**Background**

Survey and border agencies watch long stretches of road, pipeline and river from places without a runway. They need a fixed-wing surveillance drone that takes off and lands vertically. A small aircraft firm will build it to order, each with the customer's own radio settings. Crews of two work from a van, charge batteries at base and carry petrol.

**Goals**

- Carry 3 kg of payload, camera included.
- Stay up for 3 hours and cruise at 20 m/s or faster.
- Hover for 5 minutes in each flight, and land vertically even if the cruise drive has stopped.
- Sell for under €45,000 without the camera.

**Constraints**

- Volume: 60 aircraft a year.
- Span: 4 m at most. Taken apart, no piece longer than 2.1 m.
- Mass: 28 kg without fuel, camera included.
- Manoeuvre load: 3.8 g. Touchdown: 1 m/s on firm, rough ground.
- Weather: up to 45 °C in full sun, dust, light rain.
- Before anyone opens or handles the aircraft, the crew must be able to disable everything that turns, and the electronics, from outside.
- The agencies' camera turret is given. It retracts, has a 116 mm ball in a yoke 122 mm across, and drops 85 mm. It hangs from four 4.5 mm holes on an 84 mm square, weighs 1.35 kg, and takes 12 V and 20 W.
- The maker has lathes, mills, a router, a laser cutter, a press brake, sheet forming, several kinds of 3D printer, welding and a paint booth. Suppliers offer laminates, castings, mouldings, extrusions, circuit boards and coatings.

---

### What it weighs in the air

The limit is 28 kg dry. My sum of the pieces is nearer 31 kg, still to be weighed. With 3.5 kg of fuel and 1.65 kg of payload beyond the camera, I size loads at 36 kg, or 353 N.

- Hover: 353 N on four 610 mm discs (1.17 m²) gives an induced speed of 11.1 m/s and 3.9 kW ideal. At 60% efficiency that is 6.5 kW.
- Cruise at 24 m/s: with lift over drag taken as 10, drag is 35 N. At 65% propeller efficiency the shaft gives 1.3 kW.
- Manoeuvre: 3.8 × 353 = 1,340 N of lift.
- Tail gust: 80 N down on each side.

### Two jobs, two sources of power

| Choice | Option | Result |
|---|---|---|
| Energy | Batteries only | 1.3 kW / 0.85 × 3 h = 4.6 kWh, or 26 kg at 180 Wh/kg: loses |
| | **Petrol for cruise, batteries for lift** | 3.5 kg of fuel and 5 kg of packs |
| Lift | Tilting rotors | A bearing and drive in each tilting thrust path: loses |
| | **Four fixed rotors and a pusher** | Nothing tilts; the parked blades add drag |
| Tail | Two fins and an elevator | Three servos |
| | **Inverted V** | Two servos, and it ties the booms together |
| Shells | Carbon laminate | Lighter, but hours of lay-up each: loses on price |
| | **Formed sheet on ply, foam and tube** | Heavier, quick to repeat |

The lift packs also land the aircraft after an engine stop.

### Keeping three sets of blades apart

Two booms carry both the rotors and the tail. The pusher's radius is 254 mm and a lift rotor's 305 mm, 559 mm together. Booms 600 mm from the centreline leave 41 mm between their sweeps, measured across the span. The lift rotors stand at y = -545 and 850, so their middle, 152.5, is where the balance point belongs. The tank's middle is at 193, so a full tank moves the balance only about 4 mm.

### A wing that unplugs

The span is 3.5 m and the area about 1.2 m². At 24 m/s the lift coefficient is 353 / (353 Pa × 1.2) = 0.83.

Each wing slides onto two joiners. Some 42% of the lift acts outboard of each root, 0.70 m out on average: 390 N·m, ignoring the wing's own weight. The 30 × 2 main joiner (1,155 mm³) sees 340 MPa. Its 7075 yields near 460 MPa; 6061 would yield. Outboard of the joiner, 157 N·m on the 25 × 1.2 spar (510 mm³) gives 308 MPa.

Sun-warmed skins grow more than the spar: 938 mm × 72×10⁻⁶ × 40 K = 2.7 mm. The outer ribs therefore slide on the spar, which stands 4 mm past the tip rib.

### Booms and legs

The tail gust puts 80 N × 1.065 m = 85 N·m into the 48 × 1.5 boom at its rear bolt: 48 MPa across the holes, before stress concentration. A front rotor puts 135 N × 0.14 m = 19 N·m into its mount's shelf, about 50 MPa.

At 1 m/s, with the rotors still holding the weight, 36 kg brings 18 J. Four legs of an estimated 14 N/mm each take 355 N apiece. With a 187 mm lever, the section through the outer screw hole (279 mm³) sees 240 MPa, and the body sinks about 25 mm. On rough ground one leg may strike first: taking all 18 J, it would see 710 N and 480 MPa, past its yield. Its real share must be worked out, and the strip made wider or thicker to suit.

### What turns, and what turns it

| Axis | Need | Available |
|---|---|---|
| Lift rotor | 88 N in hover; 1.4 kW at 5,200 rpm = 2.6 N·m | 135 N; 3 N·m rated, 5 peak, on the motor's bearings |
| Pusher | 1.3 kW at 6,000 rpm = 2.1 N·m | 4 N·m rated, on the crankshaft's bearings |
| Aileron | 353 Pa × 0.65 m × (0.079 m)² × 0.4 = 0.6 N·m at 24 m/s | 1.1 N·m rated, 3.2 stall |
| Ruddervator | 353 Pa × 0.37 m × (0.07 m)² × 0.4 = 0.26 N·m | Same servo |
| Throttle | Spring to be measured | Same servo |
| Camera lift | 1.09 kg at 3.8 g = 41 N | 40 N rated, 80 peak, in the given turret |

Servo arms and horns are both 24 mm long, so each surface turns as its servo does. Pan and tilt drives belong to the turret.

### Made sixty times a year

| Pieces | Material and process | What this asks of the shape |
|---|---|---|
| Hull, deck, hatches, skins | ASA, vacuum-formed and routed | The deck leans 17° and the hull 5° to leave the form; they part at the chine |
| Frames, ribs, firewall | Birch plywood, laser-cut | Flat plates; the frames slot together |
| Wing cores | Rigid polyurethane foam, routed | Slots with 6.5 mm corners |
| Joiners, wing spars | 7075 tube, sawn | Constant section |
| Sleeves, booms, tail tubes | 6061 tube, sawn; booms and tail tubes also drilled | Constant section |
| Motor mounts | 7075, turned and milled | One bar holds spigot and motor seat |
| Legs | 7075, laser-cut and bent | 36 mm inside radius on 6 mm strip |
| Leg beams | 6061 plate, laser-cut and milled | Flat outline |
| Control surfaces, motor pods, tail top, cones | PA12, powder-printed | Thin hollow walls, with ways out for the powder in the control surfaces |
| Tank | HDPE, rotomoulded | Round corners, even 3 mm wall |
| Bus bars | Copper, laser-cut and tinned | Flat |

Engine, motors, controllers, propellers, servos, packs, autopilot and radio are bought.

### Current, signals and fuel

Two 22 Ah packs in series give 44.4 V. The hover draws 6.5 kW / 44.4 V, about 150 A. Each rotor has its own 70 A fuse and 10 mm² pair. Contacts at wing root and boom mate as the pieces go together.

The avionics are tapped ahead of the main fuse and have a standby pack. The ignition needs both its safety switch and the autopilot's run signal, so a dead autopilot stops the engine.

The arming plug faces forward from the left wing tip, 1,727 − 905 = 822 mm outboard of the sweeps, so it can be pulled while the rotors turn. On the pod's flank it would be under 0.3 m from a front rotor's sweep. Each wire of its loop has two contacts at the wing root, so that one bad contact there can't stop the lift. The plug's own contacts must be doubled too, which isn't in the model yet.

A hose runs from the tank through the firewall to the carburettor. A frame and bulkhead part the tank from the batteries, and the belly has three drains.

### Building it and getting back in

1. Slot and bond the frame, then fit the throttle servo, the box for the bus bars and the engine.
2. Bring the hull up from below, bolt on the legs and bond on the deck.
3. Fit tank, remaining electrics and camera through the hatches.
4. Slide on the wings, bolt up the booms and plug on the tail.
5. Fit batteries, hatches, cowl and, last, propellers.

With the joiners drawn, the tank lifts out through the rear hatch. The rear controllers come out through lids in their pods.

### Check against the brief

The model that follows still lacks the changes named from here on; the payload's tray, larger lift packs, the lift switch driver's pole on the master switch, the arming plug's doubled contacts, the legs' sizing for rough ground and the three among the weak spots hold up its release.

| Target | Verdict |
|---|---|
| 3 kg payload | Missed so far; the part beyond the camera has no mount of its own, and in the nose it moves the balance about 30 mm forward. Still to be worked out is a tray as near y = 152.5 as the tank allows, clear of the avionics' leads; then it has to be tested |
| 3 h | To be tested: 3.5 kg at 0.85 kg/h gives about 4 h |
| 20 m/s | To be tested; sized for 24 m/s |
| 5 min of hover | Missed on paper: 80% of 22 Ah, less 2.5 Ah for 37 W of electronics over 3 h, gives 6 min at 150 A; with the second lift motors, 150 × (40 / 36)^1.5 = 176 A leaves 5.1 min, and 4.9 min in 45 °C air, which takes 5% more current, before the servos' share and the starter's weight; it needs larger packs, then a test |
| Landing without the cruise drive | To be tested; lift has its own packs |
| Span 4 m | Met: 3.5 m |
| Pieces 2.1 m | Met: the longest, a boom, is 1.89 m, or 2.07 m with its front blades parked along it |
| 28 kg dry | Missed: about 31 kg estimated, and 35 kg with the second lift motors, before the starter and larger packs. Carbon shells and tubes would save about 3 kg, at a price to be quoted: will the buyer accept 32 kg or more with them, or 35 kg or more without? |
| 3.8 g | To be tested; the tubes hold on paper, with 340 × 40 / 36 = 378 MPa in the main joiner once the second lift motors are on, the bonds and plywood are unproven |
| 1 m/s touchdown | To be tested, once the legs are sized for rough ground, where one that took it all would yield |
| 45 °C, dust, rain | To be tested; hatches have gaskets, the lift motors are open |
| Disabling from outside | Met for all that turns and the avionics: arming plug first, from beyond the wing tip, then engine switch and master switch. Missed for the lift switch's driver, which stays live, as do the lift packs' own leads: its feed needs a pole of its own on the master switch |
| Given turret | Met: 134 mm port for the 122 mm yoke, 84 mm hole square, 85 mm drop, and 12 V 2.5 A for its 20 W and the radio's 6 W |
| 60 a year, €45,000 | Not costed: pieces, bought units and hours must be priced before release, second lift motors included; formed shells, laser-cut frames and stock tube serve it |

These are the weak spots:

- Formed sheet and metal tube cost about 3 kg.
- Losing one lift rotor in hover loses the aircraft. Each corner needs a second motor, controller and propeller, on a fuse and leads of their own: one alone gives 135 N, against 40 kg × 9.81 / 4 = 98 N. With 12 m of leads at 0.1 kg/m they add about 4 kg, and the hover must be tested with them.
- The ignition, the throttle servo and the power contacts at the wing roots share the tank's air space. The tank, with its filler and vent joints, needs a vapour-tight box, vented and drained overboard.
- The pusher clears the floor by only 84 mm, less as the legs flex. The crew clears the ground under it before a start, and the autopilot drops its run signal and stops the engine before touchdown, so that no turning blade meets a stone.
- The engine has no starter, so it can't be restarted in flight. It needs an electric one worked by radio, so that nobody swings the propeller by hand, and the engine switch must cut it off too; its mass comes on top.

design.py (build123d, millimetres) builds the pieces and their assembly, and ends with product, the parts list, where each made piece names the folder of its shop programs. Its other words: bodies: what moves as one, the first standing still; joins: how the copies of a body hold; joints: a tree, each at 0 in the pose drawn; stops: copies that meet at the end of a range; loops: pins that close a linkage; cables: drawn only; order: each copy with the way it comes from, and how far; show: about six seconds of the product at work; yearly: how many are made in a year; spec: the ratings, loads, sizes and flows of such a product; drives: what moves each axis; tools: tool points with their payload; balances: it walks, flies, swims or balances. Part 1 of 6:

FILE: design.py
"""Twin-boom VTOL surveillance drone: four electric lift rotors, a petrol pusher and an inverted-V tail.

x runs along the span toward the left wing, y aft and z up from the floor.
"""
import functools
import math
from bisect import bisect
from itertools import accumulate

from build123d import *


BOND = 0.2  # glue line against a shell
SLIP = 0.2  # play of a tube in its hole, or of a plate in its slot
SKIRT = 9  # how far a shell's form runs on past its parting; half of it on a wing
RIM = 0.05  # glue line at a shell's trimmed edge, or under a flange
SEAM = 0.5  # gap round a hatch or cover
CLEAR = {3: 3.4, 4: 4.5, 5: 5.5, 6: 6.6}  # clearance holes
PILOT = 2.2  # for 2.9 tapping screws
RIVET_D, RIVET_HOLE = 4, 4.1  # blind rivets
FLUSH_RIVET_D, FLUSH_RIVET_HOLE, FLUSH_RIVET_HEAD = 3.2, 3.3, (6.7, 1, 0.15)  # countersunk ones, ISO 15978: the head's diameter, cone and rim

# Pod
POD_WALL = 1.5
POD_END = 610
HULL_END = 526  # behind it, the underside is a cowl that comes off
STRIP_LAP, STRIP_T, STRIP_FROM = 9, 1.3, -660  # the joining strips inside the chine: their lap on hull and deck, thickness and front end
CHORD_Z = 408  # the wing's chord plane, and the chine from the wing aft
CHINE_KNEE, CHINE_SLOPE, CHINE_R = -70, 8.7, 400
DECK_LEAN, HULL_LEAN = 17, 5
POD_ROWS = [  # y, half width, belly, top, fullness above and below the chine
    (-680, 8, 310, 320, 2, 2),
    (-678, 23, 302, 331, 2.1, 2.2),
    (-672, 44, 290, 347, 2.1, 2.3),
    (-658, 69, 276, 370, 2.2, 2.5),
    (-630, 98, 260, 399, 2.3, 2.8),
    (-585, 126, 247, 426, 2.4, 3.3),
    (-500, 152, 237, 449, 2.5, 4),
    (-400, 165, 233, 461, 2.6, 4.6),
    (-250, 173, 232, 463, 2.6, 5),
    (-100, 175, 232, 462, 2.6, 5),
    (60, 175, 232, 464, 2.8, 5),
    (220, 173, 233, 460, 2.8, 5),
    (370, 162, 233, 450, 2.7, 5),
    (460, 140, 245, 444, 2.6, 4.4),
    (545, 106, 268, 438, 2.5, 4),
    (622, 68, 290, 431, 2.4, 4),
]
ROOT_X = 250  # where the wings plug on
STUB_ROWS = [  # the wing's blend into the pod: x, leading edge, chord, height above and depth below the chord plane
    (70, -72, 540, 46, 26),
    (135, -62, 520, 49, 22),
    (172, -42, 484, 48, 16),
    (198, -6, 431, 46, 13),
    (224, 10, 407, 44, 11.5),
    (250, 15, 400, 43, 11),
    (268, 16, 398, 43, 11),
]
STUB_EDGE = 3.5  # the stubs' trailing edge is rounded so that the sheet can be drawn over it
ROOT_PLATE_CHORD = 0.88  # the share of the stubs' chord that their end plates close
STUB_COVE = (18, 42, 32)  # under the stubs: how far out from the flank it starts, its run and its drop
NOSE_HATCH_FRONT = [(0, -619), (58, -610), (96, -592), (120, -570)]  # its left half from above: the front edge, down to the sharp corner
NOSE_HATCH_SIDE = [(137, -505), (150, -425), (158, -330), (160, -250), (155, -182), (134, -136), (106, -91)]
NOSE_HATCH_END = [(84, -48), (52, -15), (0, -6)]
REAR_HATCH = (261, 200, 474, 30)  # middle, width, length, corner radius
HATCH_SCREWS = {  # share of a hatch's edge from its front, and distance from that edge
    "nose": ((0.173, 20), (0.87, 17)),
    "rear": ((0.08, 17), (0.37, 17), (0.63, 17), (0.92, 17)),
}
CUP_D, CUP_FLANGE, CUP_H, SUNK_HEAD = 9, (12, 1.3), 3.2, (6.72, 1.86)  # a cup sinks each screw flush in its hatch; the head is that of ISO 10642 M3
HATCH_TAB_AT, HATCH_TAB, HATCH_TAB_T = 0.46, (24, 8, 14), 2  # a share of the nose hatch's edge; length, bonded width and drop
SILL, SILL_T = 10, 1.5  # a sill's lap under the deck and under the hatch, and its wall
GASKET, GASKET_SQUEEZE = (6, 3), 0.9
DRAINS_Y, DRAIN_D = (22, 202, 392), 6  # one in each section of the tank's bay
COWL_SCREWS, COWL_LAP = ((535, 55), (594, 5)), 17  # y, and degrees down from the chine
CHOKE_PORT, NEEDLE_PORT = 34, (20, 9)  # in the cowl
SHIELD_T, SHIELD_W, SHIELD_GAP, SHIELD_SCREWS = 0.5, 14, 3, (16, 62)  # the screws in degrees down from the chine
CAMERA_Y, CAMERA_Z, CAMERA_BALL, CAMERA_PORT = -505, 298, 116, 134  # the turret, drawn in
CAMERA_DROP = 85  # lowered so far, it looks out from under the belly

# Pod frame, slotted together from plywood
PLY, PLY_THIN, PLY_THICK, TRAY_T = 4, 3, 6, 2
LEG_Y, BEAM_W = (-185, 378), 16
FRAME_Y = {"nose": -425, "front leg": LEG_Y[0] + (BEAM_W + PLY) / 2, "wing": 10, "tank": 190, "rear leg": LEG_Y[1] - (BEAM_W + PLY) / 2}
FIREWALL_Y = 510  # its front face
FLOOR_Z, LAP_Z = 268, 259  # the frames' sills, and where their slots meet the longerons'
FRAME_SIDE, FRAME_EAR = 22, 14
LONGERON_X, LONGERON_TOP = 100, 375
LONGERON_TAB = (365, 40)  # middle and height of the tab in the firewall
LONGERON_OUTLINE = [(-552, 335), (-445, 250), (385, 250), (FIREWALL_Y, 325), (FIREWALL_Y, 400), (310, 437), (60, 447), (14, LONGERON_TOP), (-552, LONGERON_TOP)]
LONGERON_WINDOWS = [(-300, 316, 200, 72), (-85, 314, 148, 76), (100, 332, 140, 96), (278, 332, 136, 96), (452, 340, 72, 56)]  # y, z, length, height
BAY_W = 2 * LONGERON_X - PLY - SLIP
STRAP_W, STRAP_T = 25, 1.5
BATTERY, BATTERY_STRAPS_Y, BATTERY_STOP = (91, 206, 61), (-380, -304), (120, 32)
BATTERY_X, BATTERY_POLES, POLE_Y, POLE_H = 46, 9, 58, 8
STANDBY = (68, 112, 20)  # the avionics' own pack, strapped on top of the lift packs
TANK, TANK_Y, TANK_R, TANK_WALL, TANK_STRAPS_Y = (152, 286, 126), 193, 18, 3, (135, 304)
NECK_Y, NECK_D, NECK_H, NECK_BORE = 10, 44, 14, 25  # aft of the tank's middle
CHOCK_H, CHOCK_GAP = 30, 2
VENT_AT, VENT_D, FILLER_AT, FILLER_D = (322, 40), 12, (286, 22), 16  # y, and degrees down from the chine, on the left flank
BUFFER_D, BUFFER_H, BUFFER_STUD, CAMERA_BUFFERS = 15, 15, 10, 84
RAIL_Y, RAIL, RAIL_LEDGE = -485, (32, 100, 30), 8  # under the payload plate: middle; width, length and height
PAYLOAD_W, PAYLOAD_SCREWS = 170, (154, 30)

# Electrics
BAY_Z = FLOOR_Z + PLY_THIN
BUS_W, BUS_ENDS, BUS_H, BUS_WALL = 124, (-194, -30), 42, 1.5
BAR_T, BAR_W, MINUS_H, PLUS_H = 2, 16, 16, 26  # the bars' undersides lie so high in the block
MAIN_Y, MINUS_ROWS, FEED_Y, FUSE_ROWS = -170, (-128, -110), -84, (-64, -42)  # rows of posts: batteries, minus leads, the switch's outlet, plus leads
BARRIERS_Y, BARRIER_X, SIGNAL_Y = (-153, -100), -24, -147
BUS_COVER_SCREWS = [(58, -88), (-58, -88), (0, -190)]
FUSE_PITCH, BRANCH_PITCH, FUSE_TAB = 51, 30, 1  # MEGA and MIDI fuses, ISO 8820-5 SF51 and SF30
LUG_X, LUG_T, LUG_BARREL, LUG_REACH = 39, 2, 8.5, 27
TAP_T, TAP_BARREL, TAP_REACH = 1, 4.5, 20
TAP_TURNS = (-50, -125)  # of the taps on the minus bar: the avionics' and the lift switch's
MAIN_LUG_W, MAIN_LUG_T, MAIN_LUG_BARREL, MAIN_LUG_OFFSET, MAIN_LUG_H = 15, 3, 13, 15, 28
POST_D, POST_INSERT, POST_FLANGE, POST_SCREW_L = 14, (8, 12), (11, 1), 14.5
LIFT_SWITCH, SENSOR = (40, 62, 14), (24, 22, 12)
SEAL_X, SEAL_D, SEAL_PITCH = 126, 36, 9  # where the looms pass the wing frame, outside the longerons
RACK, RACK_Y, RACK_H, RACK_POINTS = (190, 158), -95, 60, [(88, -162), (40, -24), (-88, -162), (-40, -24)]
RACK_Z = BAY_Z + RACK_H + PLY_THIN
BOARD, BOARD_HOLES, BOARD_Y, BOARD_LIFT = (160, 90, 1.6), (150, 80), -127, 8
BOARD_PLUGS = {"autopilot A": (-60, 39), "autopilot B": (-30, 39), "payload": (0, 39), "ignition": (30, 39),
               "battery": (72, -28), "standby": (72, -15), "servos": (72, -2), "safety": (72, 13), "run": (72, 26)}
AUTOPILOT, AUTOPILOT_Y, PAD_H = (94, 44, 22), -54, 6
RADIO, RADIO_AT, REGULATOR, REGULATOR_AT = (24, 58, 14), (-70, -49), (24, 58, 16), (70, -49)
IGNITION, IGNITION_AT = (62, 40, 24), (-64, 442)
FUSE_HOLDER, FUSE_HOLDERS_Y, FUSE_HOLDER_Z = (36, 18, 12), (-210, -342), 364  # outside the left longeron
ARMING_Y, ARMING_D = 70, 16  # the arming socket's seat, ahead of the left wing tip
SAFETY_AT, MASTER_AT, SAFETY_D = (-110, 12), (-260, 12), 12  # y, and degrees down from the chine, on the left flank
DOME_Y, DOME_Z, DOME_D, DOME_H, MAST_D = 590, 461, 56, 23, 18

# Engine: a 60 cc boxer twin
ENGINE_Y, ENGINE_Z = 581, 338  # its mounting face and its crankshaft
ENGINE_BOLTS, ENGINE_PLATE, ENGINE_BUFFER_D = 62, 5, 20
STANDOFF_D, STANDOFF_THREAD = 14, 12
TETHER_T, TETHER_REACH = 1.5, 17  # a wire rope bridges each buffer
STANDOFF_L = ENGINE_Y - BUFFER_H - TETHER_T - FIREWALL_Y - PLY_THICK
CYLINDER_Y, CYLINDER_STAGGER, DRIVER_Y = 76, 5, 178
CYLINDER_D, FIN, FINS, FIN_PITCH, HEAD_X = 42, (62, 72, 2.5), 9, 7.5, 104  # a fin's length, height and thickness; where the last one ends
HEAD_FINS, HEAD_FIN_H = 9, 8
PLUG_X, PLUG_CAP = 95, (14, 50)  # the spark plugs stand in the heads' tops: diameter of a cap, and its height over the crankshaft
PORT_X, PORT_FLANGE = 64, (23, 28, 3)  # the exhaust ports, under the cylinders
PIPE_D, PIPE_BEND, PIPE_KNEE = 19, 18, -56  # the down-pipes, and the height at which they turn inboard
SILENCER, SILENCER_AT, OUTLET = (30, 48), (57, -65), (14, 1.5, 34)  # diameter and length; y and z; diameter, wall and length
THROTTLE_AT, THROTTLE_REACH = (23, ENGINE_Y - 21, ENGINE_Z + 12), 30  # its rod is so much longer than the others
NEEDLES_Y, CHOKE_Y = ENGINE_Y - 32, ENGINE_Y - 19
HOSE_Z, HOSE_HOLE = 420, 10  # the fuel hose's own way through the firewall
LOOM_SLOT = (394, 130, 20)  # in the firewall: height, length, width
PUSHER, PUSHER_PARKED = (508, 305, 44, 18), 14  # 20 x 12 inch: diameter, pitch, hub diameter and height; degrees off the level at which it stops

# Wing
SPAN = 3500
SKIN, TAIL_SKIN = 0.9, 0.8
TIP_X = 1715  # where the skins end
WING_ROOT = (15, 400, 43, 11)  # leading edge, chord, height above and depth below the chord plane
WING_TIP = (75, 272, 20, 18)
TIP_ROWS = [(TIP_X, *WING_TIP), (1734, 77, 269, 19.5, 16), (1745, 82, 263, 18.5, 11), (SPAN / 2, 92, 252, 17, 6)]
TRAILING = 0.6  # half the thickness of a trailing edge
AILERON_X = (950, 1275, 1600)  # inner end, middle hinge, outer end
HINGE_Y, HINGE_Z, HINGE_WIRE = 288, 411, 3
COVE = 9  # the skins end so far ahead of a hinge
END_GAP = 1  # beside a control surface
PRINT_WALL, BRIDGE_WALL, END_WALL = 1, 1.5, 6  # of the printed surfaces, the tail's top and their ends
MAIN_JOINER, REAR_JOINER = (100, 418, 30, 2), (280, 416, 16, 1.5)  # y, z, diameter, wall
SLEEVE_WALL, PLUG_L, NOSE_L = 0.9, 4, 7  # a tapered nose leads each end of a joiner into its sleeves
POD_SLEEVE_ENDS = (LONGERON_X - 6, ROOT_X - SEAM)  # with the joiners drawn, the tank lifts out between them
SPAR_Y, SPAR_Z, SPAR_D, SPAR_WALL = 140, (424, 409), 25, 1.2  # z at root and tip
SPAR_ENDS, WIRE_OVER = (ROOT_X + SEAM, TIP_X + 4), 6  # spar and hinge wire stand out of their ribs, as the skins grow more with heat
SADDLE_T, SADDLE_SEAT, SADDLE_THREAD = 20, 405, 15
FRONT_SADDLE, REAR_SADDLE = (48, 123), (263, 316)  # from y to y
STUD_Y, STUD_Z, STUD_L = 172, 420, 175
STUD_TUBE, STUD_TUBE_ENDS = (16, 2), (LONGERON_X + PLY / 2, ROOT_X - PLY)  # diameter and wall
LOOM_Y, LOOM_Z, LOOM_D, LOOM_PITCH, SIGNAL_DUCT = 222, 418, 20, 38, 12  # one duct for each rotor's leads
DUCTS_Y = (LOOM_Y - LOOM_PITCH / 2, LOOM_Y + LOOM_PITCH / 2)
CONNECTOR, CONNECTOR_FLANGE, COLLAR_D, COLLAR_BORE = (72, 19.8), (78, 25, 2), 19.6, 17.4  # the contacts' housings at wing root and boom, and their cable collars
GUIDE_PEG, GUIDE_PITCH, PINS_PLAY = (4, 15, 3), 64, 0.5  # diameter, length and lead-in; play a side
BULLET_PIN, BULLET_D, BULLET_CUP, BULLET_SOCKET_L, BULLET_OFFSET = (5.5, 11), 7, 8, 19, 3.5  # 5.5 mm bullet contacts, a pair to a rotor, set corner to corner in its duct
CONNECTOR_DEPTH, CORE_PLAY, CORE_CHORD = 16, 0.5, 0.9
WEBS_Y, WEB_T, WEB_PITCH, WEB_NOSE, CELL_R = (81, 120, 156, 190, 228, 264, 298), 4, 43, 9, 6.5  # in the foam cores; a wider gap is split by one more web
AILERON_LINK_X, AILERON_SPAR_Y = 1200, 272
PITOT_X, PITOT_D, PITOT_Y, PITOT_L = 1727, 6, 15, 115

# The 2.54 mm pin header and its socket, for the signals at wing root and boom
PIN_HEADER_P = 2.54  # pitch of the pins and of the rows
PIN_HEADER_N = 8  # pins in a row
PIN_HEADER_ROWS = 2  # rows
PIN_HEADER_L = 20.32  # length of the plastic bar
PIN_HEADER_WIDE = 5.08  # width of the plastic bar
PIN_HEADER_BAR = 2.54  # thickness of the plastic bar along the pins
PIN_HEADER_PIN = 0.64  # side of the square pin
PIN_HEADER_OUT = 6  # length of pin that mates, beyond the bar
PIN_HEADER_TAIL = 3  # pin below the board's top
PIN_HEADER_ANGLE = 0  # 0 straight, 90 angled
PIN_HEADER_BACK = 0  # from the front board row to the bar, when angled
PIN_SOCKET_P = 2.54  # pitch of the contacts and of the rows
PIN_SOCKET_N = 8  # contacts in a row
PIN_SOCKET_ROWS = 2  # rows
PIN_SOCKET_L = 20.32  # length of the strip
PIN_SOCKET_WIDE = 5  # width of the strip
PIN_SOCKET_HIGH = 8.5  # height above the board
PIN_SOCKET_SLOT = 0.9  # side of each square opening
PIN_SOCKET_DEEP = 6.5  # depth that a pin enters
PIN_SOCKET_TAIL = 3  # board pin below the strip
PIN_SOCKET_LEG = 0.6  # width of the board pin

# Booms
BOOM_X, BOOM_Z, BOOM_D, BOOM_WALL = 600, 368, 48, 1.5
FRONT_ROTOR_Y, REAR_ROTOR_Y = -545, 850
RIB_X = {
    "root": ROOT_X + PLY / 2, "inner boom": BOOM_X - (SADDLE_T + PLY_THIN) / 2, "outer boom": BOOM_X + (SADDLE_T + PLY_THIN) / 2,
    "sleeve": 777, "inner hinge": AILERON_X[0] - END_GAP - PLY_THIN / 2, "middle hinge": AILERON_X[1],
    "outer hinge": AILERON_X[2] + END_GAP + PLY_THIN / 2, "tip": TIP_X - PLY_THIN / 2,
}
RIB_T = {**dict.fromkeys(RIB_X, PLY_THIN), "root": PLY, "sleeve": 9}  # the sleeve rib passes the outer wing's bending to the joiner
MAIN_SLEEVE_TO, REAR_SLEEVE_TO = RIB_X["sleeve"] + 13, RIB_X["outer boom"] + 13
HOIST_SHARE, HOIST_THREAD, HOIST_HOLE = 0.28, 10, 11
BUSH_D, BUSH_COLLAR, BUSH_NIP = 10, 16, 0.2
MATING_Z, BOOM_PLUG_H, BOOM_SOCKET_H = 399, 13, 31  # the boom's plug lies under this height and the wing's socket over it
MOUNT_D, SHELF_Z, SHELF_TO, SHOULDER, SHOULDER_D, SPIGOT_L, MOUNT_WAY = 44, -11, 140, 146, 46, 40, 20  # from the motor's axis toward the wing
NOSE_SHELF, REAR_COLLAR, REAR_SPIGOT_L, COLLAR = -24, -60, 40, 4
REAR_SEAT_Z, REAR_SEAT_L, TROUGH = 0, 54, (34, 27, 8, 8)  # the rear mounts carry the tail: the troughs' width, distance from the motor, rim and corner
KEEL_SLOT, KEEL_SLOTS_Y = (18, -17.5), ((56, 118), (-56, -30))  # in the troughs' floors: width and floor; from y to y
LID_ENDS, LID_Z, LID_SEAT, LID_SCREWS = (30, 132), 13, 17, (27, 70)  # over the rear controllers
LEAD_DUCT_X, LEAD_DUCT_L, LEAD_DUCT_BORE = 33, 80, 5  # in the rear pods: it keeps the tail servo's lead off the motor's bell
MOTOR_D, MOTOR_H, MOTOR_BOLTS, PROP_BOLTS, SHAFT_D = 87, 50, 30, 20, 10
MOTOR_FOOT, MOTOR_CAN, WELL_GAP = (50, 8), 35, 1.5  # the motor's can is sunk in its pod
LIFT_PROP = (610, 224, 32, 12)  # 24 x 8.8 inch: diameter, pitch, hub diameter and height
CONTROLLER, CONTROLLER_Y, CONTROLLER_EARS = (30, 62, 19), 87, 72
POD_BRIDGE, POD_SCREWS = (10, 3), (13, 31)  # inside a front pod, under the motor's rim: width and thickness; x and y
TAIL_TUBE_D, TAIL_TUBE_WALL = 38, 0.9
BOOM_BOLTS_Y = (60, 305)
MOTOR_POD_WALL, MOTOR_POD_ROOM = 1.6, (-110, 130)  # hollow from y to y
# The booms' swellings are printed apart from the tube and run out flush with it
FRONT_POD_ROWS = [  # from the motor's axis toward the wing: y, half width, top, bottom, height of the widest line, fullness above and below it
    (-119, 2, 8.5, 5.5, 7, 2, 2),
    (-117, 9, 12, 2, 7, 2.1, 2),
    (-108, 21, 17.5, -5.5, 7, 2.4, 2),
    (-90, 33, 21.5, -13.5, 6, 2.9, 2.1),
    (-62, 44, 23.7, -21, 5, 3.6, 2.3),
    (-30, 49, 24, -24, 4, 4, 2.5),
    (0, 50.5, 24, -24, 4, 4, 2.6),
    (30, 48, 24, -24, 4, 3.8, 2.5),
    (60, 40, 24, -24, 3, 3, 2.3),
    (95, 30, 24, -24, 1, 2.3, 2.1),
    (125, 25, 24, -24, 0, 2, 2),
    (SHOULDER - RIM, BOOM_D / 2, BOOM_D / 2, -BOOM_D / 2, 0, 2, 2),
]
REAR_POD_ROWS = [  # their tops lie behind the wing
    (-120, 21, 21, -21, 0, 2, 2),
    (-100, 24, 23, -22.5, 0, 2.1, 2),
    (-68, 36, 29, -24, 3, 2.8, 2.3),
    (-30, 48, 34, -24, 6, 3.8, 2.5),
    (0, 50.5, 35, -24, 6, 4, 2.6),
    (30, 48, 34, -24, 6, 3.8, 2.5),
    (60, 40, 30.5, -24, 4, 3, 2.3),
    (95, 30, 26, -24, 1, 2.3, 2.1),
    *FRONT_POD_ROWS[-2:],
]
PYLON_ROWS = [(-72, 4, 394), (-64, 10, 398), (-45, 15, 402), (-10, 17, 405), (60, 18, 410), (220, 18, 411), (310, 16, 411), (365, 10, 411), (392, 4, 411)]  # y, half width, top
PYLON_Z, PYLON_SPLIT = 384, 150  # its widest line; two prints
PYLON_BOND, PYLON_LAND = 0.8, 40  # the elastic glue line on the boom, and the length of the land in each print's middle that sets it
CUFF_D, CUFF_TOP = 42, 10  # the dark cuffs at the tail joint wrap the tube up to 10 above its axis
TAIL_JOINT_Y, TAIL_JOINT_GAP = 1112, 6
TAIL_SPIGOT_ENDS, TAIL_SPIGOT_D, TAIL_SPIGOT_BORE = (-53, 110), 36, 31  # from the joint
TAIL_WAIST, TAIL_RAMP, TAIL_NOSE, TAIL_BOSS = (18, 90, 34.5), 3, (6, 32), 18  # from, to, diameter; its ramps; length and diameter of the lead-in; the thick end
TAIL_LOCK_Y, TAIL_SOCKET_Y = TAIL_JOINT_Y + 98, TAIL_JOINT_Y + TAIL_SPIGOT_ENDS[1]
TAIL_PLUG_D, TAIL_FLANGE, TAIL_KEY = 19, (30, 2), (12.5, 3, 4)  # the connector's seat, its flange, and its key pin's place, diameter and length
TAIL_PLUG_Y, HOLDER_L = TAIL_SOCKET_Y + 2 * TAIL_FLANGE[1] + SEAM, 26
TAIL_RIVETS_Y = {"spigot": TAIL_JOINT_Y - 28, "holder": TAIL_PLUG_Y + 19, "cone": 1335}
CONE_Y, CONE_SOCKET = 1300, 70
CONE_PROFILE = [(0, 21), (120, 21), (210, 19.5), (275, 14.5), (315, 8), (330, 2)]  # along the boom, radius

# Tail
TAIL_Y, TAIL_CHORD, TAIL_HEIGHT, TAIL_TOP_Z, TAIL_SLOPE = 1305, 255, 15, 623, 27
TAIL_RUN = (TAIL_TOP_Z - BOOM_Z) / math.sin(math.radians(TAIL_SLOPE))  # from the boom's axis to the elbow
ELBOW_X, ELBOW_R = BOOM_X - TAIL_RUN * math.cos(math.radians(TAIL_SLOPE)), 70
PANEL, PANEL_FROM = 376, 110  # length of the skinned part, and where it starts
TAIL_HINGE = 185  # behind the leading edge
TAIL_SPARS, TAIL_SOCKET, TAIL_WIRE_END = ((40, 16, 1), (152, 10, 1)), 45, 8  # y, diameter, wall
TAIL_RIBS_X, TAIL_LOOM_Y = (66, (PANEL - PLY_THIN) / 2), 124
TAIL_LAP = 10  # both skins lap so far over the strip inside the leading edge

# Servo units: x along the hinge from the pushrod, y aft and z up from the hinge
SERVO_Y, SERVO_Z, ARM = -81, -4, 24
SERVO_CASE, SERVO_AXIS_IN, SERVO_UP, SERVO_EARS, SERVO_HOLES, SERVO_ARM_Z = (40.4, 20, 36.7), 10.1, 10, (54.5, 2.5), (49.5, 10), 16.5  # standard servo
BALL_W, BALL_D, EYE_REACH, HORN_T, PUSHROD_L = 6, 7.94, 21, 4, 55  # M3 rod ends
EARS_X = -BALL_W / 2 - SERVO_ARM_Z
COVER, COVER_R, COVER_Y, COVER_SEAT, COVER_SCREWS, LEDGE = (108, 76, 2), 5, -91, -14.3, (97, 65), 7

# Legs: flat strips, bent in under the belly and out at the foot
LEG_T, LEG_R, LEG_SPLAY = 6, 36, 29
LEG_TOP_Z, LEG_KNEE_X, LEG_TAB_X = 231, 101, 35
LEG_TOP_W, LEG_FOOT_W, FOOT_L, FOOT_T = 52, 32, 20, 3
SEAT_X, SEAT_L, BEAM_H, BEAM_RISE, BEAM_R = 57, 44, 36, 18, 12  # the beam that joins a pair of legs, and its two seats
UPRIGHT_T, UPRIGHT_TOP, UPRIGHT_SCREWS_Z = 8, 358, (286, 348)  # the beam's ends rise inside the longerons
SEAT_BOLTS, BEAM_CROSS, SEAT_THREAD = 25, 24, 13  # pitch of the bolts, height of the cross holes, thread depth
SEAT_BOLTS_X = [side * SEAT_X + way * SEAT_BOLTS / 2 for side in (1, -1) for way in (1, -1)]


# ---------------------------------------------------------------- forms that several pieces share

LOW = (Align.CENTER, Align.CENTER, Align.MIN)
HIGH = (Align.CENTER, Align.CENTER, Align.MAX)
UP, DOWN, AFT, AHEAD, LEFT, RIGHT = (0, 0, 1), (0, 0, -1), (0, 1, 0), (0, -1, 0), (1, 0, 0), (-1, 0, 0)


def across(y):
    """The plane across the aircraft at y, drawn in x and z; it faces forward."""
    return Plane.XZ.offset(-y)


def spline(points):
    return Edge.make_spline([Vector(p) for p in points], parameters=list(range(len(points))))


def closed(*runs):
    """A wire of splines through the runs of points, joined by straight lines."""
    runs = [[Vector(p) for p in run] for run in runs]
    edges = []
    for run, following in zip(runs, runs[1:] + runs[:1]):
        if len(run) > 1:
            edges.append(spline(run))
        if (run[-1] - following[0]).length > 1e-6:
            edges.append(Edge.make_line(run[-1], following[0]))
    return Wire(edges)


def evened(rows, count):
    """Rows at even steps, on curves that pass through the given ones and never overshoot them."""
    steps = [math.hypot(b[0] - a[0], 2 * (b[1] - a[1])) for a, b in zip(rows, rows[1:])]
    rates = [[(v - u) / h for u, v in zip(a, b)] for a, b, h in zip(rows, rows[1:], steps)]
    slopes = [rates[0], *([2 * p * q / (p + q) if p * q > 0 else 0 for p, q in zip(a, b)] for a, b in zip(rates, rates[1:])), rates[-1]]
    out = []
    for i in range(count):
        s, k = i * sum(steps) / (count - 1), 0
        while k < len(steps) - 1 and s > steps[k]:
            s, k = s - steps[k], k + 1
        t, h = s / steps[k], steps[k]
        out.append([(1 + 2 * t) * (1 - t) ** 2 * a + t * (1 - t) ** 2 * h * p + t * t * (3 - 2 * t) * b + t * t * (t - 1) * h * q
                    for a, b, p, q in zip(rows[k], rows[k + 1], slopes[k], slopes[k + 1])])
    return out


def spaced(fine, count):
    """So many points at even steps along a finely drawn curve."""
    run = [0, *accumulate((b - a).length for a, b in zip(fine, fine[1:]))]
    spots = [(bisect(run, s := run[-1] * k / (count - 1)) - 1, s) for k in range(1, count - 1)]
    return [fine[0], *(fine[i] + (fine[i + 1] - fine[i]) * ((s - run[i]) / (run[i + 1] - run[i])) for i, s in spots), fine[-1]]


def sunk(grid, inset, toward, along):
    """A grid of surface points moved inward, square to the surface. Its end rows stay flat across the direction "along"."""
    def normal(i, j):
        row = grid[i]
        return (grid[min(i + 1, len(grid) - 1)][j] - grid[max(i - 1, 0)][j]).cross(row[min(j + 1, len(row) - 1)] - row[max(j - 1, 0)]).normalized()

    way = math.copysign(inset, normal(len(grid) // 2, len(grid[0]) // 2).dot(toward))
    out = [[p + normal(i, j) * way for j, p in enumerate(row)] for i, row in enumerate(grid)]
    for i in (0, -1):
        level = out[i][len(out[i]) // 2].dot(along)
        out[i] = [p + along * (level - p.dot(along)) for p in out[i]]
    return out


def foil_at(u, chord, height, side, inset=0.0):
    """A point (y, z) of the upper (1) or lower (-1) surface at the share u of the chord. The lower one is fullest further forward."""
    def point(u):
        v = u if side > 0 else u ** 0.8
        full = 10 * (0.2969 * math.sqrt(v) - 0.126 * v - 0.3516 * v ** 2 + 0.2843 * v ** 3 - 0.1036 * v ** 4)  # NACA four-digit thickness
        return Vector(u * chord, height * full + TRAILING * u)

    way = (point(u * 1.001) - point(u * 0.999)).normalized() if u else Vector(0, 1)
    p = point(u) + Vector(way.Y, -way.X) * inset
    return p.X, side * p.Y


def foil_run(x, lead, chord, height, side, inset=0.0, upto=1.0, z=CHORD_Z):
    """One surface of a section at x, from the leading edge aft."""
    shares = [upto * (1 - math.cos(math.pi / 2 * k / 20)) for k in range(21)]
    return [Vector(x, lead + a, z + b) for a, b in (foil_at(u, chord, height, side, inset) for u in shares)]


def skirted(run, side, z):
    """The section of a formed half skin: it runs on past the parting plane z at both edges."""
    nose, tail = run[0] - Vector(0, 0, 0.3 * side), run[-1]
    low = z - side * SKIRT / 2
    return closed([nose, *run[1:-1], tail], [(tail.X, tail.Y + 0.4, low)], [(nose.X, nose.Y - 0.4, low)])


def wing_row(x):
    share = (x - ROOT_X) / (TIP_X - ROOT_X)
    return (x, *(a + (b - a) * share for a, b in zip(WING_ROOT, WING_TIP)))


def wing_z(x, y, side):
    """Height of the wing's outer surface."""
    _, lead, chord, above, below = wing_row(x)
    return CHORD_Z + foil_at((y - lead) / chord, chord, above if side > 0 else below, side)[1]


def wing_section(row, inset=0.0, upto=1.0):
    x, lead, chord, above, below = row
    return closed(foil_run(x, lead, chord, above, 1, inset, upto), foil_run(x, lead, chord, below, -1, inset, upto)[::-1])


@functools.cache
def wing_form(side, inset, past):
    """The left wing's upper or lower half, as a solid; the inside runs on past the trailing edge."""
    rows = [wing_row(ROOT_X - past), wing_row(TIP_X + past)]
    return Solid.make_loft([skirted(foil_run(*r[:3], r[3] if side > 0 else r[4], side, inset, 1.02 if inset else 1), side, CHORD_Z) for r in rows], ruled=True)


def tail_section(x, inset=0.0, upto=1.0):
    """The tail's symmetric section: leading edge at y = 0, chord on z = 0."""
    upper = foil_run(x, 0, TAIL_CHORD, TAIL_HEIGHT, 1, inset, upto, 0)
    return closed(upper, [Vector(p.X, p.Y, -p.Z) for p in upper[::-1]])


def tail_z(y):
    return foil_at(y / TAIL_CHORD, TAIL_CHORD, TAIL_HEIGHT, 1)[1]


@functools.cache
def tail_form(inset, past):
    """The upper half of a tail panel, as a solid."""
    half = skirted(foil_run(-PANEL / 2 - past, 0, TAIL_CHORD, TAIL_HEIGHT, 1, inset, z=0), 1, 0)
    return Solid.extrude(Face(half), (PANEL + 2 * past, 0, 0))


def chine_z(y):
    """The chine rises straight from the nose and rounds into the wing's chord plane."""
    slope = math.radians(CHINE_SLOPE)
    level_from = CHINE_KNEE + CHINE_R * math.tan(slope / 2)
    if y < level_from - CHINE_R * math.sin(slope):
        return CHORD_Z - (CHINE_KNEE - y) * math.tan(slope)
    return CHORD_Z - CHINE_R + math.sqrt(CHINE_R ** 2 - max(level_from - y, 0) ** 2)


def beyond_chine(side, width, front, back, past=0.0, depth=300):
    """All that lies above (1) or below (-1) the parting of hull and deck."""
    with BuildPart() as room:
        with BuildSketch(Plane.YZ) as profile:
            corners = [(front, chine_z(front)), (CHINE_KNEE, CHORD_Z), (back, CHORD_Z)]
            far = (CHORD_Z if side > 0 else chine_z(front)) + side * depth
            with BuildLine():
                Polyline(*[(y, z - side * past) for y, z in corners], (back, far), (front, far), close=True)
            make_face()
            fillet(profile.vertices().filter_by(lambda v: abs(v.X - CHINE_KNEE) < 1), CHINE_R)
        extrude(amount=width / 2, both=True)
    return room.part


def bulged(turn, full):
    """A point of the unit superellipse, so many degrees up from its widest line."""
    c, s = math.cos(math.radians(turn)), math.sin(math.radians(turn))
    k = (abs(c) ** full + abs(s) ** full) ** (-1 / full)
    return k * c, k * s


FINE_POD_ROWS = evened(POD_ROWS, 900)


def pod_row(y):
    k = bisect(FINE_POD_ROWS, [y])
    a, b = FINE_POD_ROWS[k - 1], FINE_POD_ROWS[k]
    return [u + (v - u) * (y - a[0]) / (b[0] - a[0]) for u, v in zip(a, b)]


def pod_point(row, turn, side):
    """On the left flank of the deck (1) or hull (-1): turn is 0 at the chine and 90 on the centreline."""
    y, half, belly, top, full_above, full_below = row
    high, full, lean = (top - chine_z(y), full_above, DECK_LEAN) if side > 0 else (belly - chine_z(y), full_below, HULL_LEAN)
    out, rise = bulged(turn, full)
    return Vector((half - math.tan(math.radians(lean)) * abs(high) * rise) * out, y, chine_z(y) + high * rise)


def on_pod(y, turn, side):
    """The plane that touches the pod there; it faces outward."""
    round_it = pod_point(pod_row(y), turn + 0.2, side) - pod_point(pod_row(y), turn - 0.2, side)
    along = pod_point(pod_row(y + 2), turn, side) - pod_point(pod_row(y - 2), turn, side)
    return Plane(pod_point(pod_row(y), turn, side), x_dir=along, z_dir=along.cross(round_it) * side)


def pod_section(y):
    """The room across the pod at y, less a glue line, drawn in x and z."""
    runs = []
    for side in (1, -1):
        planes = [on_pod(y, turn, side) for turn in range(2, 91, 2)]
        flats = [Vector(p.z_dir.X, 0, p.z_dir.Z) for p in planes]
        flank = spaced([p.origin - n * ((POD_WALL + BOND) / n.length ** 2) for p, n in zip(planes, flats)], 15)
        runs.append(([(p.X, p.Z) for p in flank] + [(-p.X, p.Z) for p in flank[-2::-1]])[::side])
    return Face(closed(*runs))


@functools.cache
def pod_grid(side):
    grid, slope = [], math.tan(math.radians(DECK_LEAN if side > 0 else HULL_LEAN))
    for row in evened(POD_ROWS, 48):
        flank = [pod_point(row, k / 2, side) for k in range(181)]
        flank = spaced([flank[0] + Vector(slope * SKIRT, 0, -side * SKIRT), *flank], 15)
        grid.append(flank + [Vector(-p.X, p.Y, p.Z) for p in flank[-2::-1]])
    return grid


@functools.cache
def pod_form(side, inset):
    """The deck's (1) or the hull's (-1) body without the wing stubs."""
    rows = sunk(pod_grid(side), inset, Vector(0, 0, -side), Vector(0, 1, 0))
    return Solid.make_loft([closed(row) for row in rows])


def stub_point(row, u, side):
    """The wing's section, thickened toward a round trailing edge and by a cove along the pod's flank."""
    def rounding(distance, reach):
        return math.sqrt(1 - max(1 - distance / reach, 0) ** 2)

    x, lead, chord, above, below = row
    y, (start, run, drop) = lead + u * chord, STUB_COVE
    share = min(max((start + pod_row(y)[1] - x) / run, 0), 1)
    cove = drop * share ** 2 * (3 - 2 * share) * (rounding(u * chord, 70) if side < 0 else 0.4 * u ** 8)
    height = foil_at(u, chord, above if side > 0 else below, side)[1] * side + (STUB_EDGE - TRAILING) * u ** 4 + cove
    return Vector(x, y, CHORD_Z + side * (height + 0.3) * rounding((1 - u) * chord, 1.5 * STUB_EDGE + cove) - side * 0.3)


@functools.cache
def stubbed_form(side, inset):
    grid = [[stub_point(row, (1 - math.cos(math.pi * k / 40)) / 2, side) for k in range(41)] for row in evened(STUB_ROWS, 34)]
    rows = sunk(grid, inset, Vector(0, 0, -side), Vector(1, 0, 0))
    stub = Solid.make_loft([skirted(row, side, CHORD_Z) for row in rows])
    return pod_form(side, inset).fuse(stub, stub.mirror(Plane.YZ))


def on_deck(x, y):
    """The plane that touches the deck over a point of the plan."""
    low, high = 0, 180
    while high - low > 1e-6:
        turn = (low + high) / 2
        low, high = (turn, high) if pod_point(pod_row(y), turn, 1).X > x else (low, turn)
    return on_pod(y, low, 1)


def nose_hatch_runs():
    """Its front edge, and the edge round its sides and back; they meet in the two corners."""
    front, side = ([Vector(p) for p in half] for half in (NOSE_HATCH_FRONT, NOSE_HATCH_FRONT[-1:] + NOSE_HATCH_SIDE + NOSE_HATCH_END))
    return [Vector(-p.X, p.Y) for p in front[:0:-1]] + front, side + [Vector(-p.X, p.Y) for p in side[-2::-1]]


@functools.cache
def hatch_edge(hatch):
    """The left half of an opening, seen from above, from its front to its back."""
    if hatch == "nose":
        with BuildLine() as edge:
            for run in nose_hatch_runs():
                add(Edge.make_spline(run).split(Plane.YZ))
        return Wire(edge.edges().sort_by(Axis.Y))
    middle, width, length, corner = REAR_HATCH
    with BuildLine() as edge:
        FilletPolyline((0, middle - length / 2), *grid_points(width, length, 0, middle)[:2], (0, middle + length / 2), radius=corner)
    return edge.wire()


def round_hatch(hatch, share):
    """A point of the opening's edge and the way inward there, which turns gradually round a corner. Shares 0 to 1 run down the left side, and 1 to 2 back up the right."""
    def point(share):
        share = (share + 1) % 2 - 1
        at = hatch_edge(hatch) @ abs(share)
        return Vector(math.copysign(at.X, share), at.Y)

    step = 1.5 * SILL / hatch_edge(hatch).length
    way = (point(share + step) - point(share - step)).normalized()
    return point(share), Vector(-way.Y, way.X)


def by_hatch(hatch, share, inward):
    """The plane that touches the deck so far inside the opening's edge, measured along the skin."""
    at, way = round_hatch(hatch, share)
    edge = on_deck(at.X, at.Y)
    along = Vector(way.Y, -way.X, (way.X * edge.z_dir.Y - way.Y * edge.z_dir.X) / edge.z_dir.Z).normalized()
    point = edge.origin + edge.z_dir.cross(along) * inward
    return on_deck(point.X, point.Y)


def hatch_outline(hatch, grow=0.0):
    middle, width, length, corner = REAR_HATCH
    with BuildSketch() as outline:
        if hatch == "nose":
            with BuildLine():
                front, back = nose_hatch_runs()
                loop = front[:-1] + back[:-1]
                grown = [at + (after - before).cross(Vector(UP)).normalized() * grow for before, at, after in zip(loop[-1:] + loop, loop, loop[1:] + loop[:1])]
                Spline(grown[:len(front)])
                Spline(grown[len(front) - 1:] + grown[:1])
            make_face()
        else:
            with Locations((0, middle)):
                RectangleRounded(width + 2 * grow, length + 2 * grow, corner + grow)
    return outline.sketch


def inside_hatch(hatch, share, inward):
    """The left and the right plane that touch a hatch so far from its edge; x runs along the edge and y inward."""
    planes = []
    for at in (share, -share):
        before, middle, after = (by_hatch(hatch, at + way * SILL / hatch_edge(hatch).length, inward * (not way)) for way in (-1, 0, 1))
        planes.append(Plane(middle.origin, x_dir=middle.z_dir.cross(after.origin - before.origin).cross(middle.z_dir), z_dir=middle.z_dir))
    return planes


@functools.cache
def latch_planes(hatch, end):
    """The screws in a hatch's front (0) or rear (1) half."""
    return [plane for share, inward in HATCH_SCREWS[hatch] if round(share) == end for plane in inside_hatch(hatch, share, inward)]


def oval(y, half_width, top, bottom, widest, full_above, full_below):
    """A closed section across y; above and below its widest line it lies between an ellipse (2) and a box."""
    fine = []
    for turn in range(90, -271, -1):
        height, full = (widest - bottom, full_below) if -180 < turn < 0 else (top - widest, full_above)
        out, rise = bulged(turn, full)
        fine.append(Vector(half_width * out, y, widest + height * rise))
    return Wire([Edge.make_spline(spaced(fine, 33)[:-1], periodic=True, parameters=list(range(33)))])


def streamlined(rows, inset=0.0, ends=(-math.inf, math.inf)):
    """A smooth body along y through rows of ovals, or the part of it between two ends."""
    return Solid.make_loft([oval(y, half - inset, top - inset, bottom + inset, *form) for y, half, top, bottom, *form in evened(rows, 30) if ends[0] < y < ends[1]])


def tube(d, wall, length, plane=Plane.YZ):
    """A sawn tube, centred on the plane and square to it."""
    with BuildPart() as piece:
        with BuildSketch(plane):
            Circle(d / 2)
            if wall:
                Circle(d / 2 - wall, mode=Mode.SUBTRACT)
        extrude(amount=length / 2, both=True)
    return piece.part


def turned(profile, axis="z"):
    """A round piece from its half section: (radius, place along the axis)."""
    with BuildPart() as piece:
        with BuildSketch(Plane.XZ if axis == "z" else Plane.XY):
            with BuildLine():
                Polyline(*profile, close=True)
            make_face()
        revolve(axis=Axis.Z if axis == "z" else Axis.Y)
    return piece.part


def mirrored(left):
    with BuildPart() as right:
        add(left.mirror(Plane.YZ))
    return right.part


def grid_points(width, length, x=0.0, y=0.0):
    return [(x + a * width / 2, y + b * length / 2) for a in (1, -1) for b in (-1, 1)]


def circle_points(d):
    return grid_points(d / math.sqrt(2), d / math.sqrt(2))


def sleeve_d(joiner):
    return joiner[2] + SLIP + 2 * SLEEVE_WALL


# ---------------------------------------------------------------- pod: shells and hatches

def pod_shell(side):
    with BuildPart() as shell:
        add(stubbed_form(side, 0))
        add(beyond_chine(side, 2 * (ROOT_X - BOND), POD_ROWS[0][0] - 20, POD_END if side > 0 else HULL_END, -RIM), mode=Mode.INTERSECT)
        add(stubbed_form(side, POD_WALL), mode=Mode.SUBTRACT)
    return shell.part


def belly_openings():
    """The camera's port, and the holes that the leg beams' seats stand in."""
    with BuildSketch() as openings:
        with Locations((0, CAMERA_Y)):
            Circle(CAMERA_PORT / 2)
        with Locations(*[(way * SEAT_X, y) for y in LEG_Y for way in (1, -1)]):
            RectangleRounded(SEAT_L + 3, BEAM_W + 2, 3.5)
    return openings.sketch


def flank_fittings():
    """Where the two switches and the tank's vent and filler sit, and their holes"""
    fittings = ((SAFETY_AT, SAFETY_D), (MASTER_AT, SAFETY_D), (VENT_AT, VENT_D), (FILLER_AT, FILLER_D))
    return [(on_pod(*at, -1), d + SLIP) for at, d in fittings]


def hull_holes():
    return [*flank_fittings(), *((on_pod(y, 90, -1), DRAIN_D) for y in DRAINS_Y)]


def make_hull():
    with BuildPart() as hull:
        add(pod_shell(-1))
        extrude(Plane.XY.offset(LEG_TOP_Z - 5) * belly_openings(), amount=40, mode=Mode.SUBTRACT)
        for plane, d in hull_holes():
            with Locations(plane):
                Cylinder(d / 2, 12, mode=Mode.SUBTRACT)
    return hull.part


def make_deck():
    with BuildPart() as deck:
        add(pod_shell(1))
        for hatch in HATCH_SCREWS:
            extrude(Plane.XY.offset(CHORD_Z) * hatch_outline(hatch), amount=100, both=True, mode=Mode.SUBTRACT)
        with Locations(on_pod(DOME_Y, 90, 1).origin):
            Cylinder((MAST_D + SLIP) / 2, 12, mode=Mode.SUBTRACT)
    return deck.part


def hatch_lid(hatch):
    with BuildPart() as lid:
        extrude(Plane.XY.offset(CHORD_Z - 100) * hatch_outline(hatch, -SEAM), amount=200, dir=UP)
        add(beyond_chine(1, 2 * ROOT_X, POD_ROWS[0][0], POD_END), mode=Mode.INTERSECT)
        add(pod_form(1, 0), mode=Mode.INTERSECT)
        add(pod_form(1, POD_WALL), mode=Mode.SUBTRACT)
        with Locations(*latch_planes(hatch, 0), *latch_planes(hatch, 1)):
            Cylinder(CUP_D / 2, 10, mode=Mode.SUBTRACT)
    return lid.part


def make_nose_hatch():
    return hatch_lid("nose")


def make_rear_hatch():
    return hatch_lid("rear")


def make_hatch_cup():
    """Bonded into a hatch from below, as the sheet is too thin for a countersink; the screw draws it down on the sill's boss."""
    (flange, thickness), head, bore, r = CUP_FLANGE, SUNK_HEAD[0] / 2, CLEAR[3] / 2, (CUP_D - SLIP) / 2
    return turned([(head, 0), (r, 0), (r, thickness - CUP_H), (flange / 2, thickness - CUP_H), (flange / 2, -CUP_H), (bore, -CUP_H), (bore, bore - head)])


COWL_SEAT = POD_WALL + 0.5  # an insert's face lies so far under the cowl's outside
GASKET_BED = POD_WALL + GASKET[1] - GASKET_SQUEEZE


@functools.cache
def tab_planes():
    return inside_hatch("nose", HATCH_TAB_AT, SILL + HATCH_TAB[1] / 2 + 1.5)


def make_hatch_tab():
    """Hangs down behind the sill, and keeps the hatch's side from bulging between the screws."""
    (length, width, drop), top = HATCH_TAB, POD_WALL + BOND
    down = Vector(-tab_planes()[0].y_dir.Z, -tab_planes()[0].z_dir.Z).normalized()
    behind, heel = Vector(-down.Y, down.X), Vector(-width / 2, -GASKET_BED - SILL_T - SLIP)
    with BuildPart() as tab:
        with BuildSketch(Plane.YZ):
            Polygon((width / 2, -top), (-width / 2, -top), heel, heel + down * drop / 2, heel + down * drop + behind * HATCH_TAB_T,
                    heel + down * drop + behind * 2 * HATCH_TAB_T, (width / 2, -top - HATCH_TAB_T), align=None)
        extrude(amount=length / 2, both=True)
    return tab.part


def along_hatch(hatch, section, start, end):
    """A section of (way inward, depth under the outside), led along an opening's edge."""
    count = round(80 * (end - start))
    rings = []
    for k in range(count + 1):
        planes = {inward: by_hatch(hatch, start + (end - start) * k / count, inward) for inward in dict(section)}
        rings.append([planes[inward].origin - planes[inward].z_dir * depth for inward, depth in section])
    for k in (0, -1):  # flat ends
        flat = Plane(rings[k][0], z_dir=(rings[k][1] - rings[k][0]).cross(rings[k][-1] - rings[k][0]))
        rings[k] = [corner.project_to_plane(flat) for corner in rings[k]]
    rails = [spline(corners) for corners in zip(*rings)]
    sides = [Face.make_surface_from_curves(a, b) for a, b in zip(rails, rails[1:] + rails[:1])]
    return Solid(Shell(sides + [Face(Wire.make_polygon(rings[k])) for k in (0, -1)]))


def sill(hatch, end):
    """The front (0) or rear (1) half of the ledge that is bonded under an opening: a bed for the gasket, a lip that the hatch stops on, and a boss for each screw."""
    top, bed, lip = POD_WALL + BOND, GASKET_BED, SILL - SILL_T
    section = [(-SILL, top), (0, top), (0, bed), (lip, bed), (lip, top), (SILL, top), (SILL, bed + SILL_T), (-2, bed + SILL_T), (-4, top + SILL_T), (-SILL, top + SILL_T)]
    reach = 0.5 - BOND / hatch_edge(hatch).length
    with BuildPart() as ledge:
        add(along_hatch(hatch, section, end - reach, end + reach))
        with Locations(*[plane.offset(-CUP_H) for plane in latch_planes(hatch, end)]):
            Cylinder(5, 9, align=HIGH)
            with Locations((0, -3, -9)):
                Cone(1.5, 7.8, 7.9, align=LOW)
            Cylinder(2, 7.6, align=HIGH, mode=Mode.SUBTRACT)  # M3 heat-set insert
    return ledge.part


def make_nose_sill_front():
    return sill("nose", 0)


def make_nose_sill_rear():
    return sill("nose", 1)


def make_tank_sill():
    return sill("rear", 0)


def make_rear_sill():
    return sill("rear", 1)


def gasket(hatch):
    """Foam tape, butted at the back; it is drawn as thick as it is before the hatch presses it."""
    width, thickness = GASKET
    section = [(1, GASKET_BED - thickness), (1 + width, GASKET_BED - thickness), (1 + width, GASKET_BED), (1, GASKET_BED)]
    reach = 1 - RIM / hatch_edge(hatch).length
    with BuildPart() as tape:
        add(along_hatch(hatch, section, -reach, reach))
    return tape.part


def make_nose_gasket():
    return gasket("nose")


def make_rear_gasket():
    return gasket("rear")


def lining(side, front, back, lap):
    """A layer inside the deck (1) or the hull (-1), from the chine to so far beyond it."""
    with BuildPart() as layer:
        add(beyond_chine(side, 2 * ROOT_X, POD_ROWS[0][0] - 20, POD_END))
        add(beyond_chine(side, 2 * ROOT_X, POD_ROWS[0][0] - 20, POD_END, -lap), mode=Mode.SUBTRACT)
        with Locations((0, (front + back) / 2, CHORD_Z)):
            Box(2 * ROOT_X, back - front, 400, mode=Mode.INTERSECT)
        add(pod_form(side, POD_WALL + BOND), mode=Mode.INTERSECT)
        add(pod_form(side, POD_WALL + BOND + STRIP_T), mode=Mode.SUBTRACT)
    return layer.part


@functools.cache
def chine_strip(front, back):
    """Bonded into the hull's left rim; the deck goes down over it."""
    with BuildPart() as strip:
        add([lining(side, front, back, STRIP_LAP).solids().sort_by(Axis.X)[-1] for side in (1, -1)])
    return strip.part


def make_left_nose_strip():
    return chine_strip(STRIP_FROM, FRAME_Y["nose"] - PLY)

def make_right_nose_strip():
    return mirrored(make_left_nose_strip())


def make_left_chine_strip():
    return chine_strip(FRAME_Y["nose"] + PLY, STUB_ROWS[1][1])


def make_right_chine_strip():
    return mirrored(make_left_chine_strip())


def make_left_stern_strip():
    return chine_strip(STUB_ROWS[0][1] + STUB_ROWS[0][2], FIREWALL_Y - SEAM)


def make_right_stern_strip():
    return mirrored(make_left_stern_strip())


def cowl_planes():
    return [on_pod(y, way, -1) for y, turn in COWL_SCREWS for way in (turn, 180 - turn)]


def make_cowl_sill():
    """Bonded into the hull's end and along the deck's rims; the cowl is screwed to it."""
    front, back = FIREWALL_Y + PLY_THICK + BOND, POD_END - 8
    with BuildPart() as ledge:
        add([lining(-1, front, HULL_END + COWL_LAP, 200), lining(-1, HULL_END + COWL_LAP, back, COWL_LAP + 1), lining(1, front, back, STRIP_LAP)])
        with Locations(*[plane.offset(-COWL_SEAT) for plane in cowl_planes()]):
            Cylinder(5, 8, align=HIGH)
            Cylinder(2.5, 20, mode=Mode.SUBTRACT)  # M4 heat-set insert
    return ledge.part


def shield_points():
    planes = [on_pod(POD_END, way, -1) for turn in SHIELD_SCREWS for way in (turn, 180 - turn)]
    return [(point.X, point.Z) for point in (plane.offset(-4).origin for plane in planes)]


def make_cowl():
    """Sintered nylon, which bears petrol and the engine's warmth. The carburettor breathes and drains round the choke's knob, and its needles are set through the left flank."""
    with BuildPart() as cowl:
        with Locations((0, HULL_END + SEAM, CHORD_Z - SEAM)):
            Box(2 * ROOT_X, POD_END - HULL_END - SEAM, 200, align=(Align.CENTER, Align.MIN, Align.MAX))
        add(pod_form(-1, 0), mode=Mode.INTERSECT)
        add(pod_form(-1, POD_WALL), mode=Mode.SUBTRACT)
        for d, mode in ((7, Mode.ADD), (PILOT, Mode.SUBTRACT)):
            with BuildSketch(across(POD_END + SHIELD_GAP)):
                with Locations(*shield_points()):
                    Circle(d / 2)
            extrude(amount=10, mode=mode)
        with Locations(*cowl_planes()):
            Cylinder(CLEAR[4] / 2, 10, mode=Mode.SUBTRACT)
        with Locations((0, CHOKE_Y, ENGINE_Z)):
            Cylinder(CHOKE_PORT / 2, 100, align=HIGH, mode=Mode.SUBTRACT)
        with BuildSketch(Plane.YZ):
            with Locations((NEEDLES_Y, THROTTLE_AT[2])):
                SlotOverall(*NEEDLE_PORT, rotation=90)
        extrude(amount=ROOT_X, mode=Mode.SUBTRACT)
    return cowl.part


def make_heat_shield():
    """Bright sheet that stands off the cowl's rim, between it and the exhaust and cylinders."""
    planes = [on_pod(POD_END, turn, -1) for turn in range(6, 175, 6)]
    edges = [[p.origin - Vector(p.z_dir.X, 0, p.z_dir.Z).normalized() * inset for p in planes] for inset in (-SEAM, SHIELD_W)]
    with BuildPart() as shield:
        with BuildSketch(Plane.XZ):
            add(Face(closed(*([(p.X, p.Z) for p in edge] for edge in (edges[0], edges[1][::-1])))))
            with Locations(*shield_points()):
                Circle(CLEAR[3] / 2, mode=Mode.SUBTRACT)
        extrude(amount=SHIELD_T, dir=AFT)
    return shield.part


def make_antenna_mast():
    """Stands up through the deck; its flange is bonded to the inside."""
    floor = on_pod(DOME_Y, 90, 1).origin.Z - 6
    with BuildPart() as mast:
        with Locations((0, DOME_Y, floor)):
            Cylinder(MAST_D - 1, 10, align=LOW)
        add(pod_form(1, POD_WALL + 0.05), mode=Mode.INTERSECT)
        with Locations((0, DOME_Y, floor)):
            Cylinder(MAST_D / 2, DOME_Z - floor, align=LOW)
            Cylinder(MAST_D / 2 - 3, DOME_Z - floor, align=LOW, mode=Mode.SUBTRACT)
    return mast.part


# ---------------------------------------------------------------- pod: frame

def frame(name):
    """An open frame: it fits the hull, and its ears locate the deck, or end under the chine's strip."""
    y = FRAME_Y[name]
    narrow = y + math.copysign(PLY / 2, y)
    inner, ear = pod_row(narrow)[1] - FRAME_SIDE, chine_z(y) + (-STRIP_LAP - 1 if name == "front leg" else FRAME_EAR)
    with BuildSketch() as opening:
        Polygon((12 - inner, FLOOR_Z), (inner - 12, FLOOR_Z), (inner, ear), (200, ear), (200, 500), (-200, 500), (-200, ear), (-inner, ear), align=None)
        fillet(opening.vertices().group_by(Axis.Y)[0], 22)
    with BuildPart() as plate:
        with BuildSketch(Plane.XZ):
            add(pod_section(narrow))
            add(opening.sketch, mode=Mode.SUBTRACT)
            with Locations((LONGERON_X, LAP_Z), (-LONGERON_X, LAP_Z)):
                Rectangle(PLY + SLIP, 20, align=(Align.CENTER, Align.MIN), mode=Mode.SUBTRACT)
            if "leg" in name:
                with Locations(*[(x, LEG_TOP_Z + BEAM_CROSS) for x in SEAT_BOLTS_X]):
                    Circle(CLEAR[4] / 2, mode=Mode.SUBTRACT)
            if name == "nose":
                with Locations((0, FLOOR_Z)):
                    RectangleRounded(BATTERY_STOP[0], 2 * BATTERY_STOP[1] - 20, 6)
        extrude(amount=PLY / 2, both=True)
    return plate.part


def make_nose_frame():
    return frame("nose")


def make_front_leg_frame():
    return frame("front leg")


@functools.cache
def bay_wall():
    """The room across the pod and its wing stubs at the wing frame, less a glue line, drawn in x and z."""
    plane = across(FRAME_Y["wing"] - PLY / 2)
    halves = [stubbed_form(side, POD_WALL + BOND) & plane * Pos(0, CHORD_Z + side * 100) * Face.make_rect(2 * ROOT_X, 200) for side in (1, -1)]
    with BuildSketch() as wall:
        add([plane.to_local_coords(face) for half in halves for face in half.faces()])
    return wall.sketch


def make_wing_frame():
    """With the bulkhead, it shuts the tank's bay off from the batteries and the electrics."""
    with BuildPart() as plate:
        with BuildSketch(Plane.XZ):
            add(bay_wall())
            with Locations((0, FLOOR_Z)):
                Rectangle(2 * LONGERON_X, 300, align=(Align.CENTER, Align.MIN), mode=Mode.SUBTRACT)
            with Locations((LONGERON_X, LAP_Z), (-LONGERON_X, LAP_Z)):
                Rectangle(PLY + SLIP, 300, align=(Align.CENTER, Align.MIN), mode=Mode.SUBTRACT)
            with Locations((SEAL_X, SEAL_Z), (-SEAL_X, SEAL_Z)):
                Circle(SEAL_D / 2, mode=Mode.SUBTRACT)
        extrude(amount=PLY / 2, both=True)
    return plate.part


def make_bulkhead():
    """Stands on the floor, between and over the longerons."""
    with BuildPart() as plate:
        with BuildSketch(Plane.XZ):
            for width, z in ((BAY_W, BAY_Z), (2 * LONGERON_X + PLY, LONGERON_TOP + SLIP / 2)):
                with Locations((0, z)):
                    Rectangle(width, 300, align=(Align.CENTER, Align.MIN))
            add(bay_wall(), mode=Mode.INTERSECT)
        extrude(amount=PLY_THIN / 2, both=True)
    return plate.part


def make_tank_frame():
    return frame("tank")


def make_rear_leg_frame():
    return frame("rear leg")


def make_firewall():
    with BuildPart() as wall:
        with BuildSketch(Plane.XZ):
            add(pod_section(FIREWALL_Y + PLY_THICK))
            with Locations(*grid_points(ENGINE_BOLTS, ENGINE_BOLTS, 0, ENGINE_Z)):
                Circle(CLEAR[5] / 2, mode=Mode.SUBTRACT)
            with Locations((LONGERON_X, LONGERON_TAB[0]), (-LONGERON_X, LONGERON_TAB[0])):
                Rectangle(PLY + SLIP, LONGERON_TAB[1] + SLIP, mode=Mode.SUBTRACT)
            with Locations((0, LOOM_SLOT[0])):
                SlotOverall(*LOOM_SLOT[1:], mode=Mode.SUBTRACT)
            with Locations((THROTTLE_AT[0] - 1, THROTTLE_AT[2] - ARM + SERVO_Z / 2)):
                Circle(11, mode=Mode.SUBTRACT)  # the throttle's pushrod
            with Locations((0, HOSE_Z)):
                Circle(HOSE_HOLE / 2, mode=Mode.SUBTRACT)
        extrude(amount=-PLY_THICK)
    return wall.part
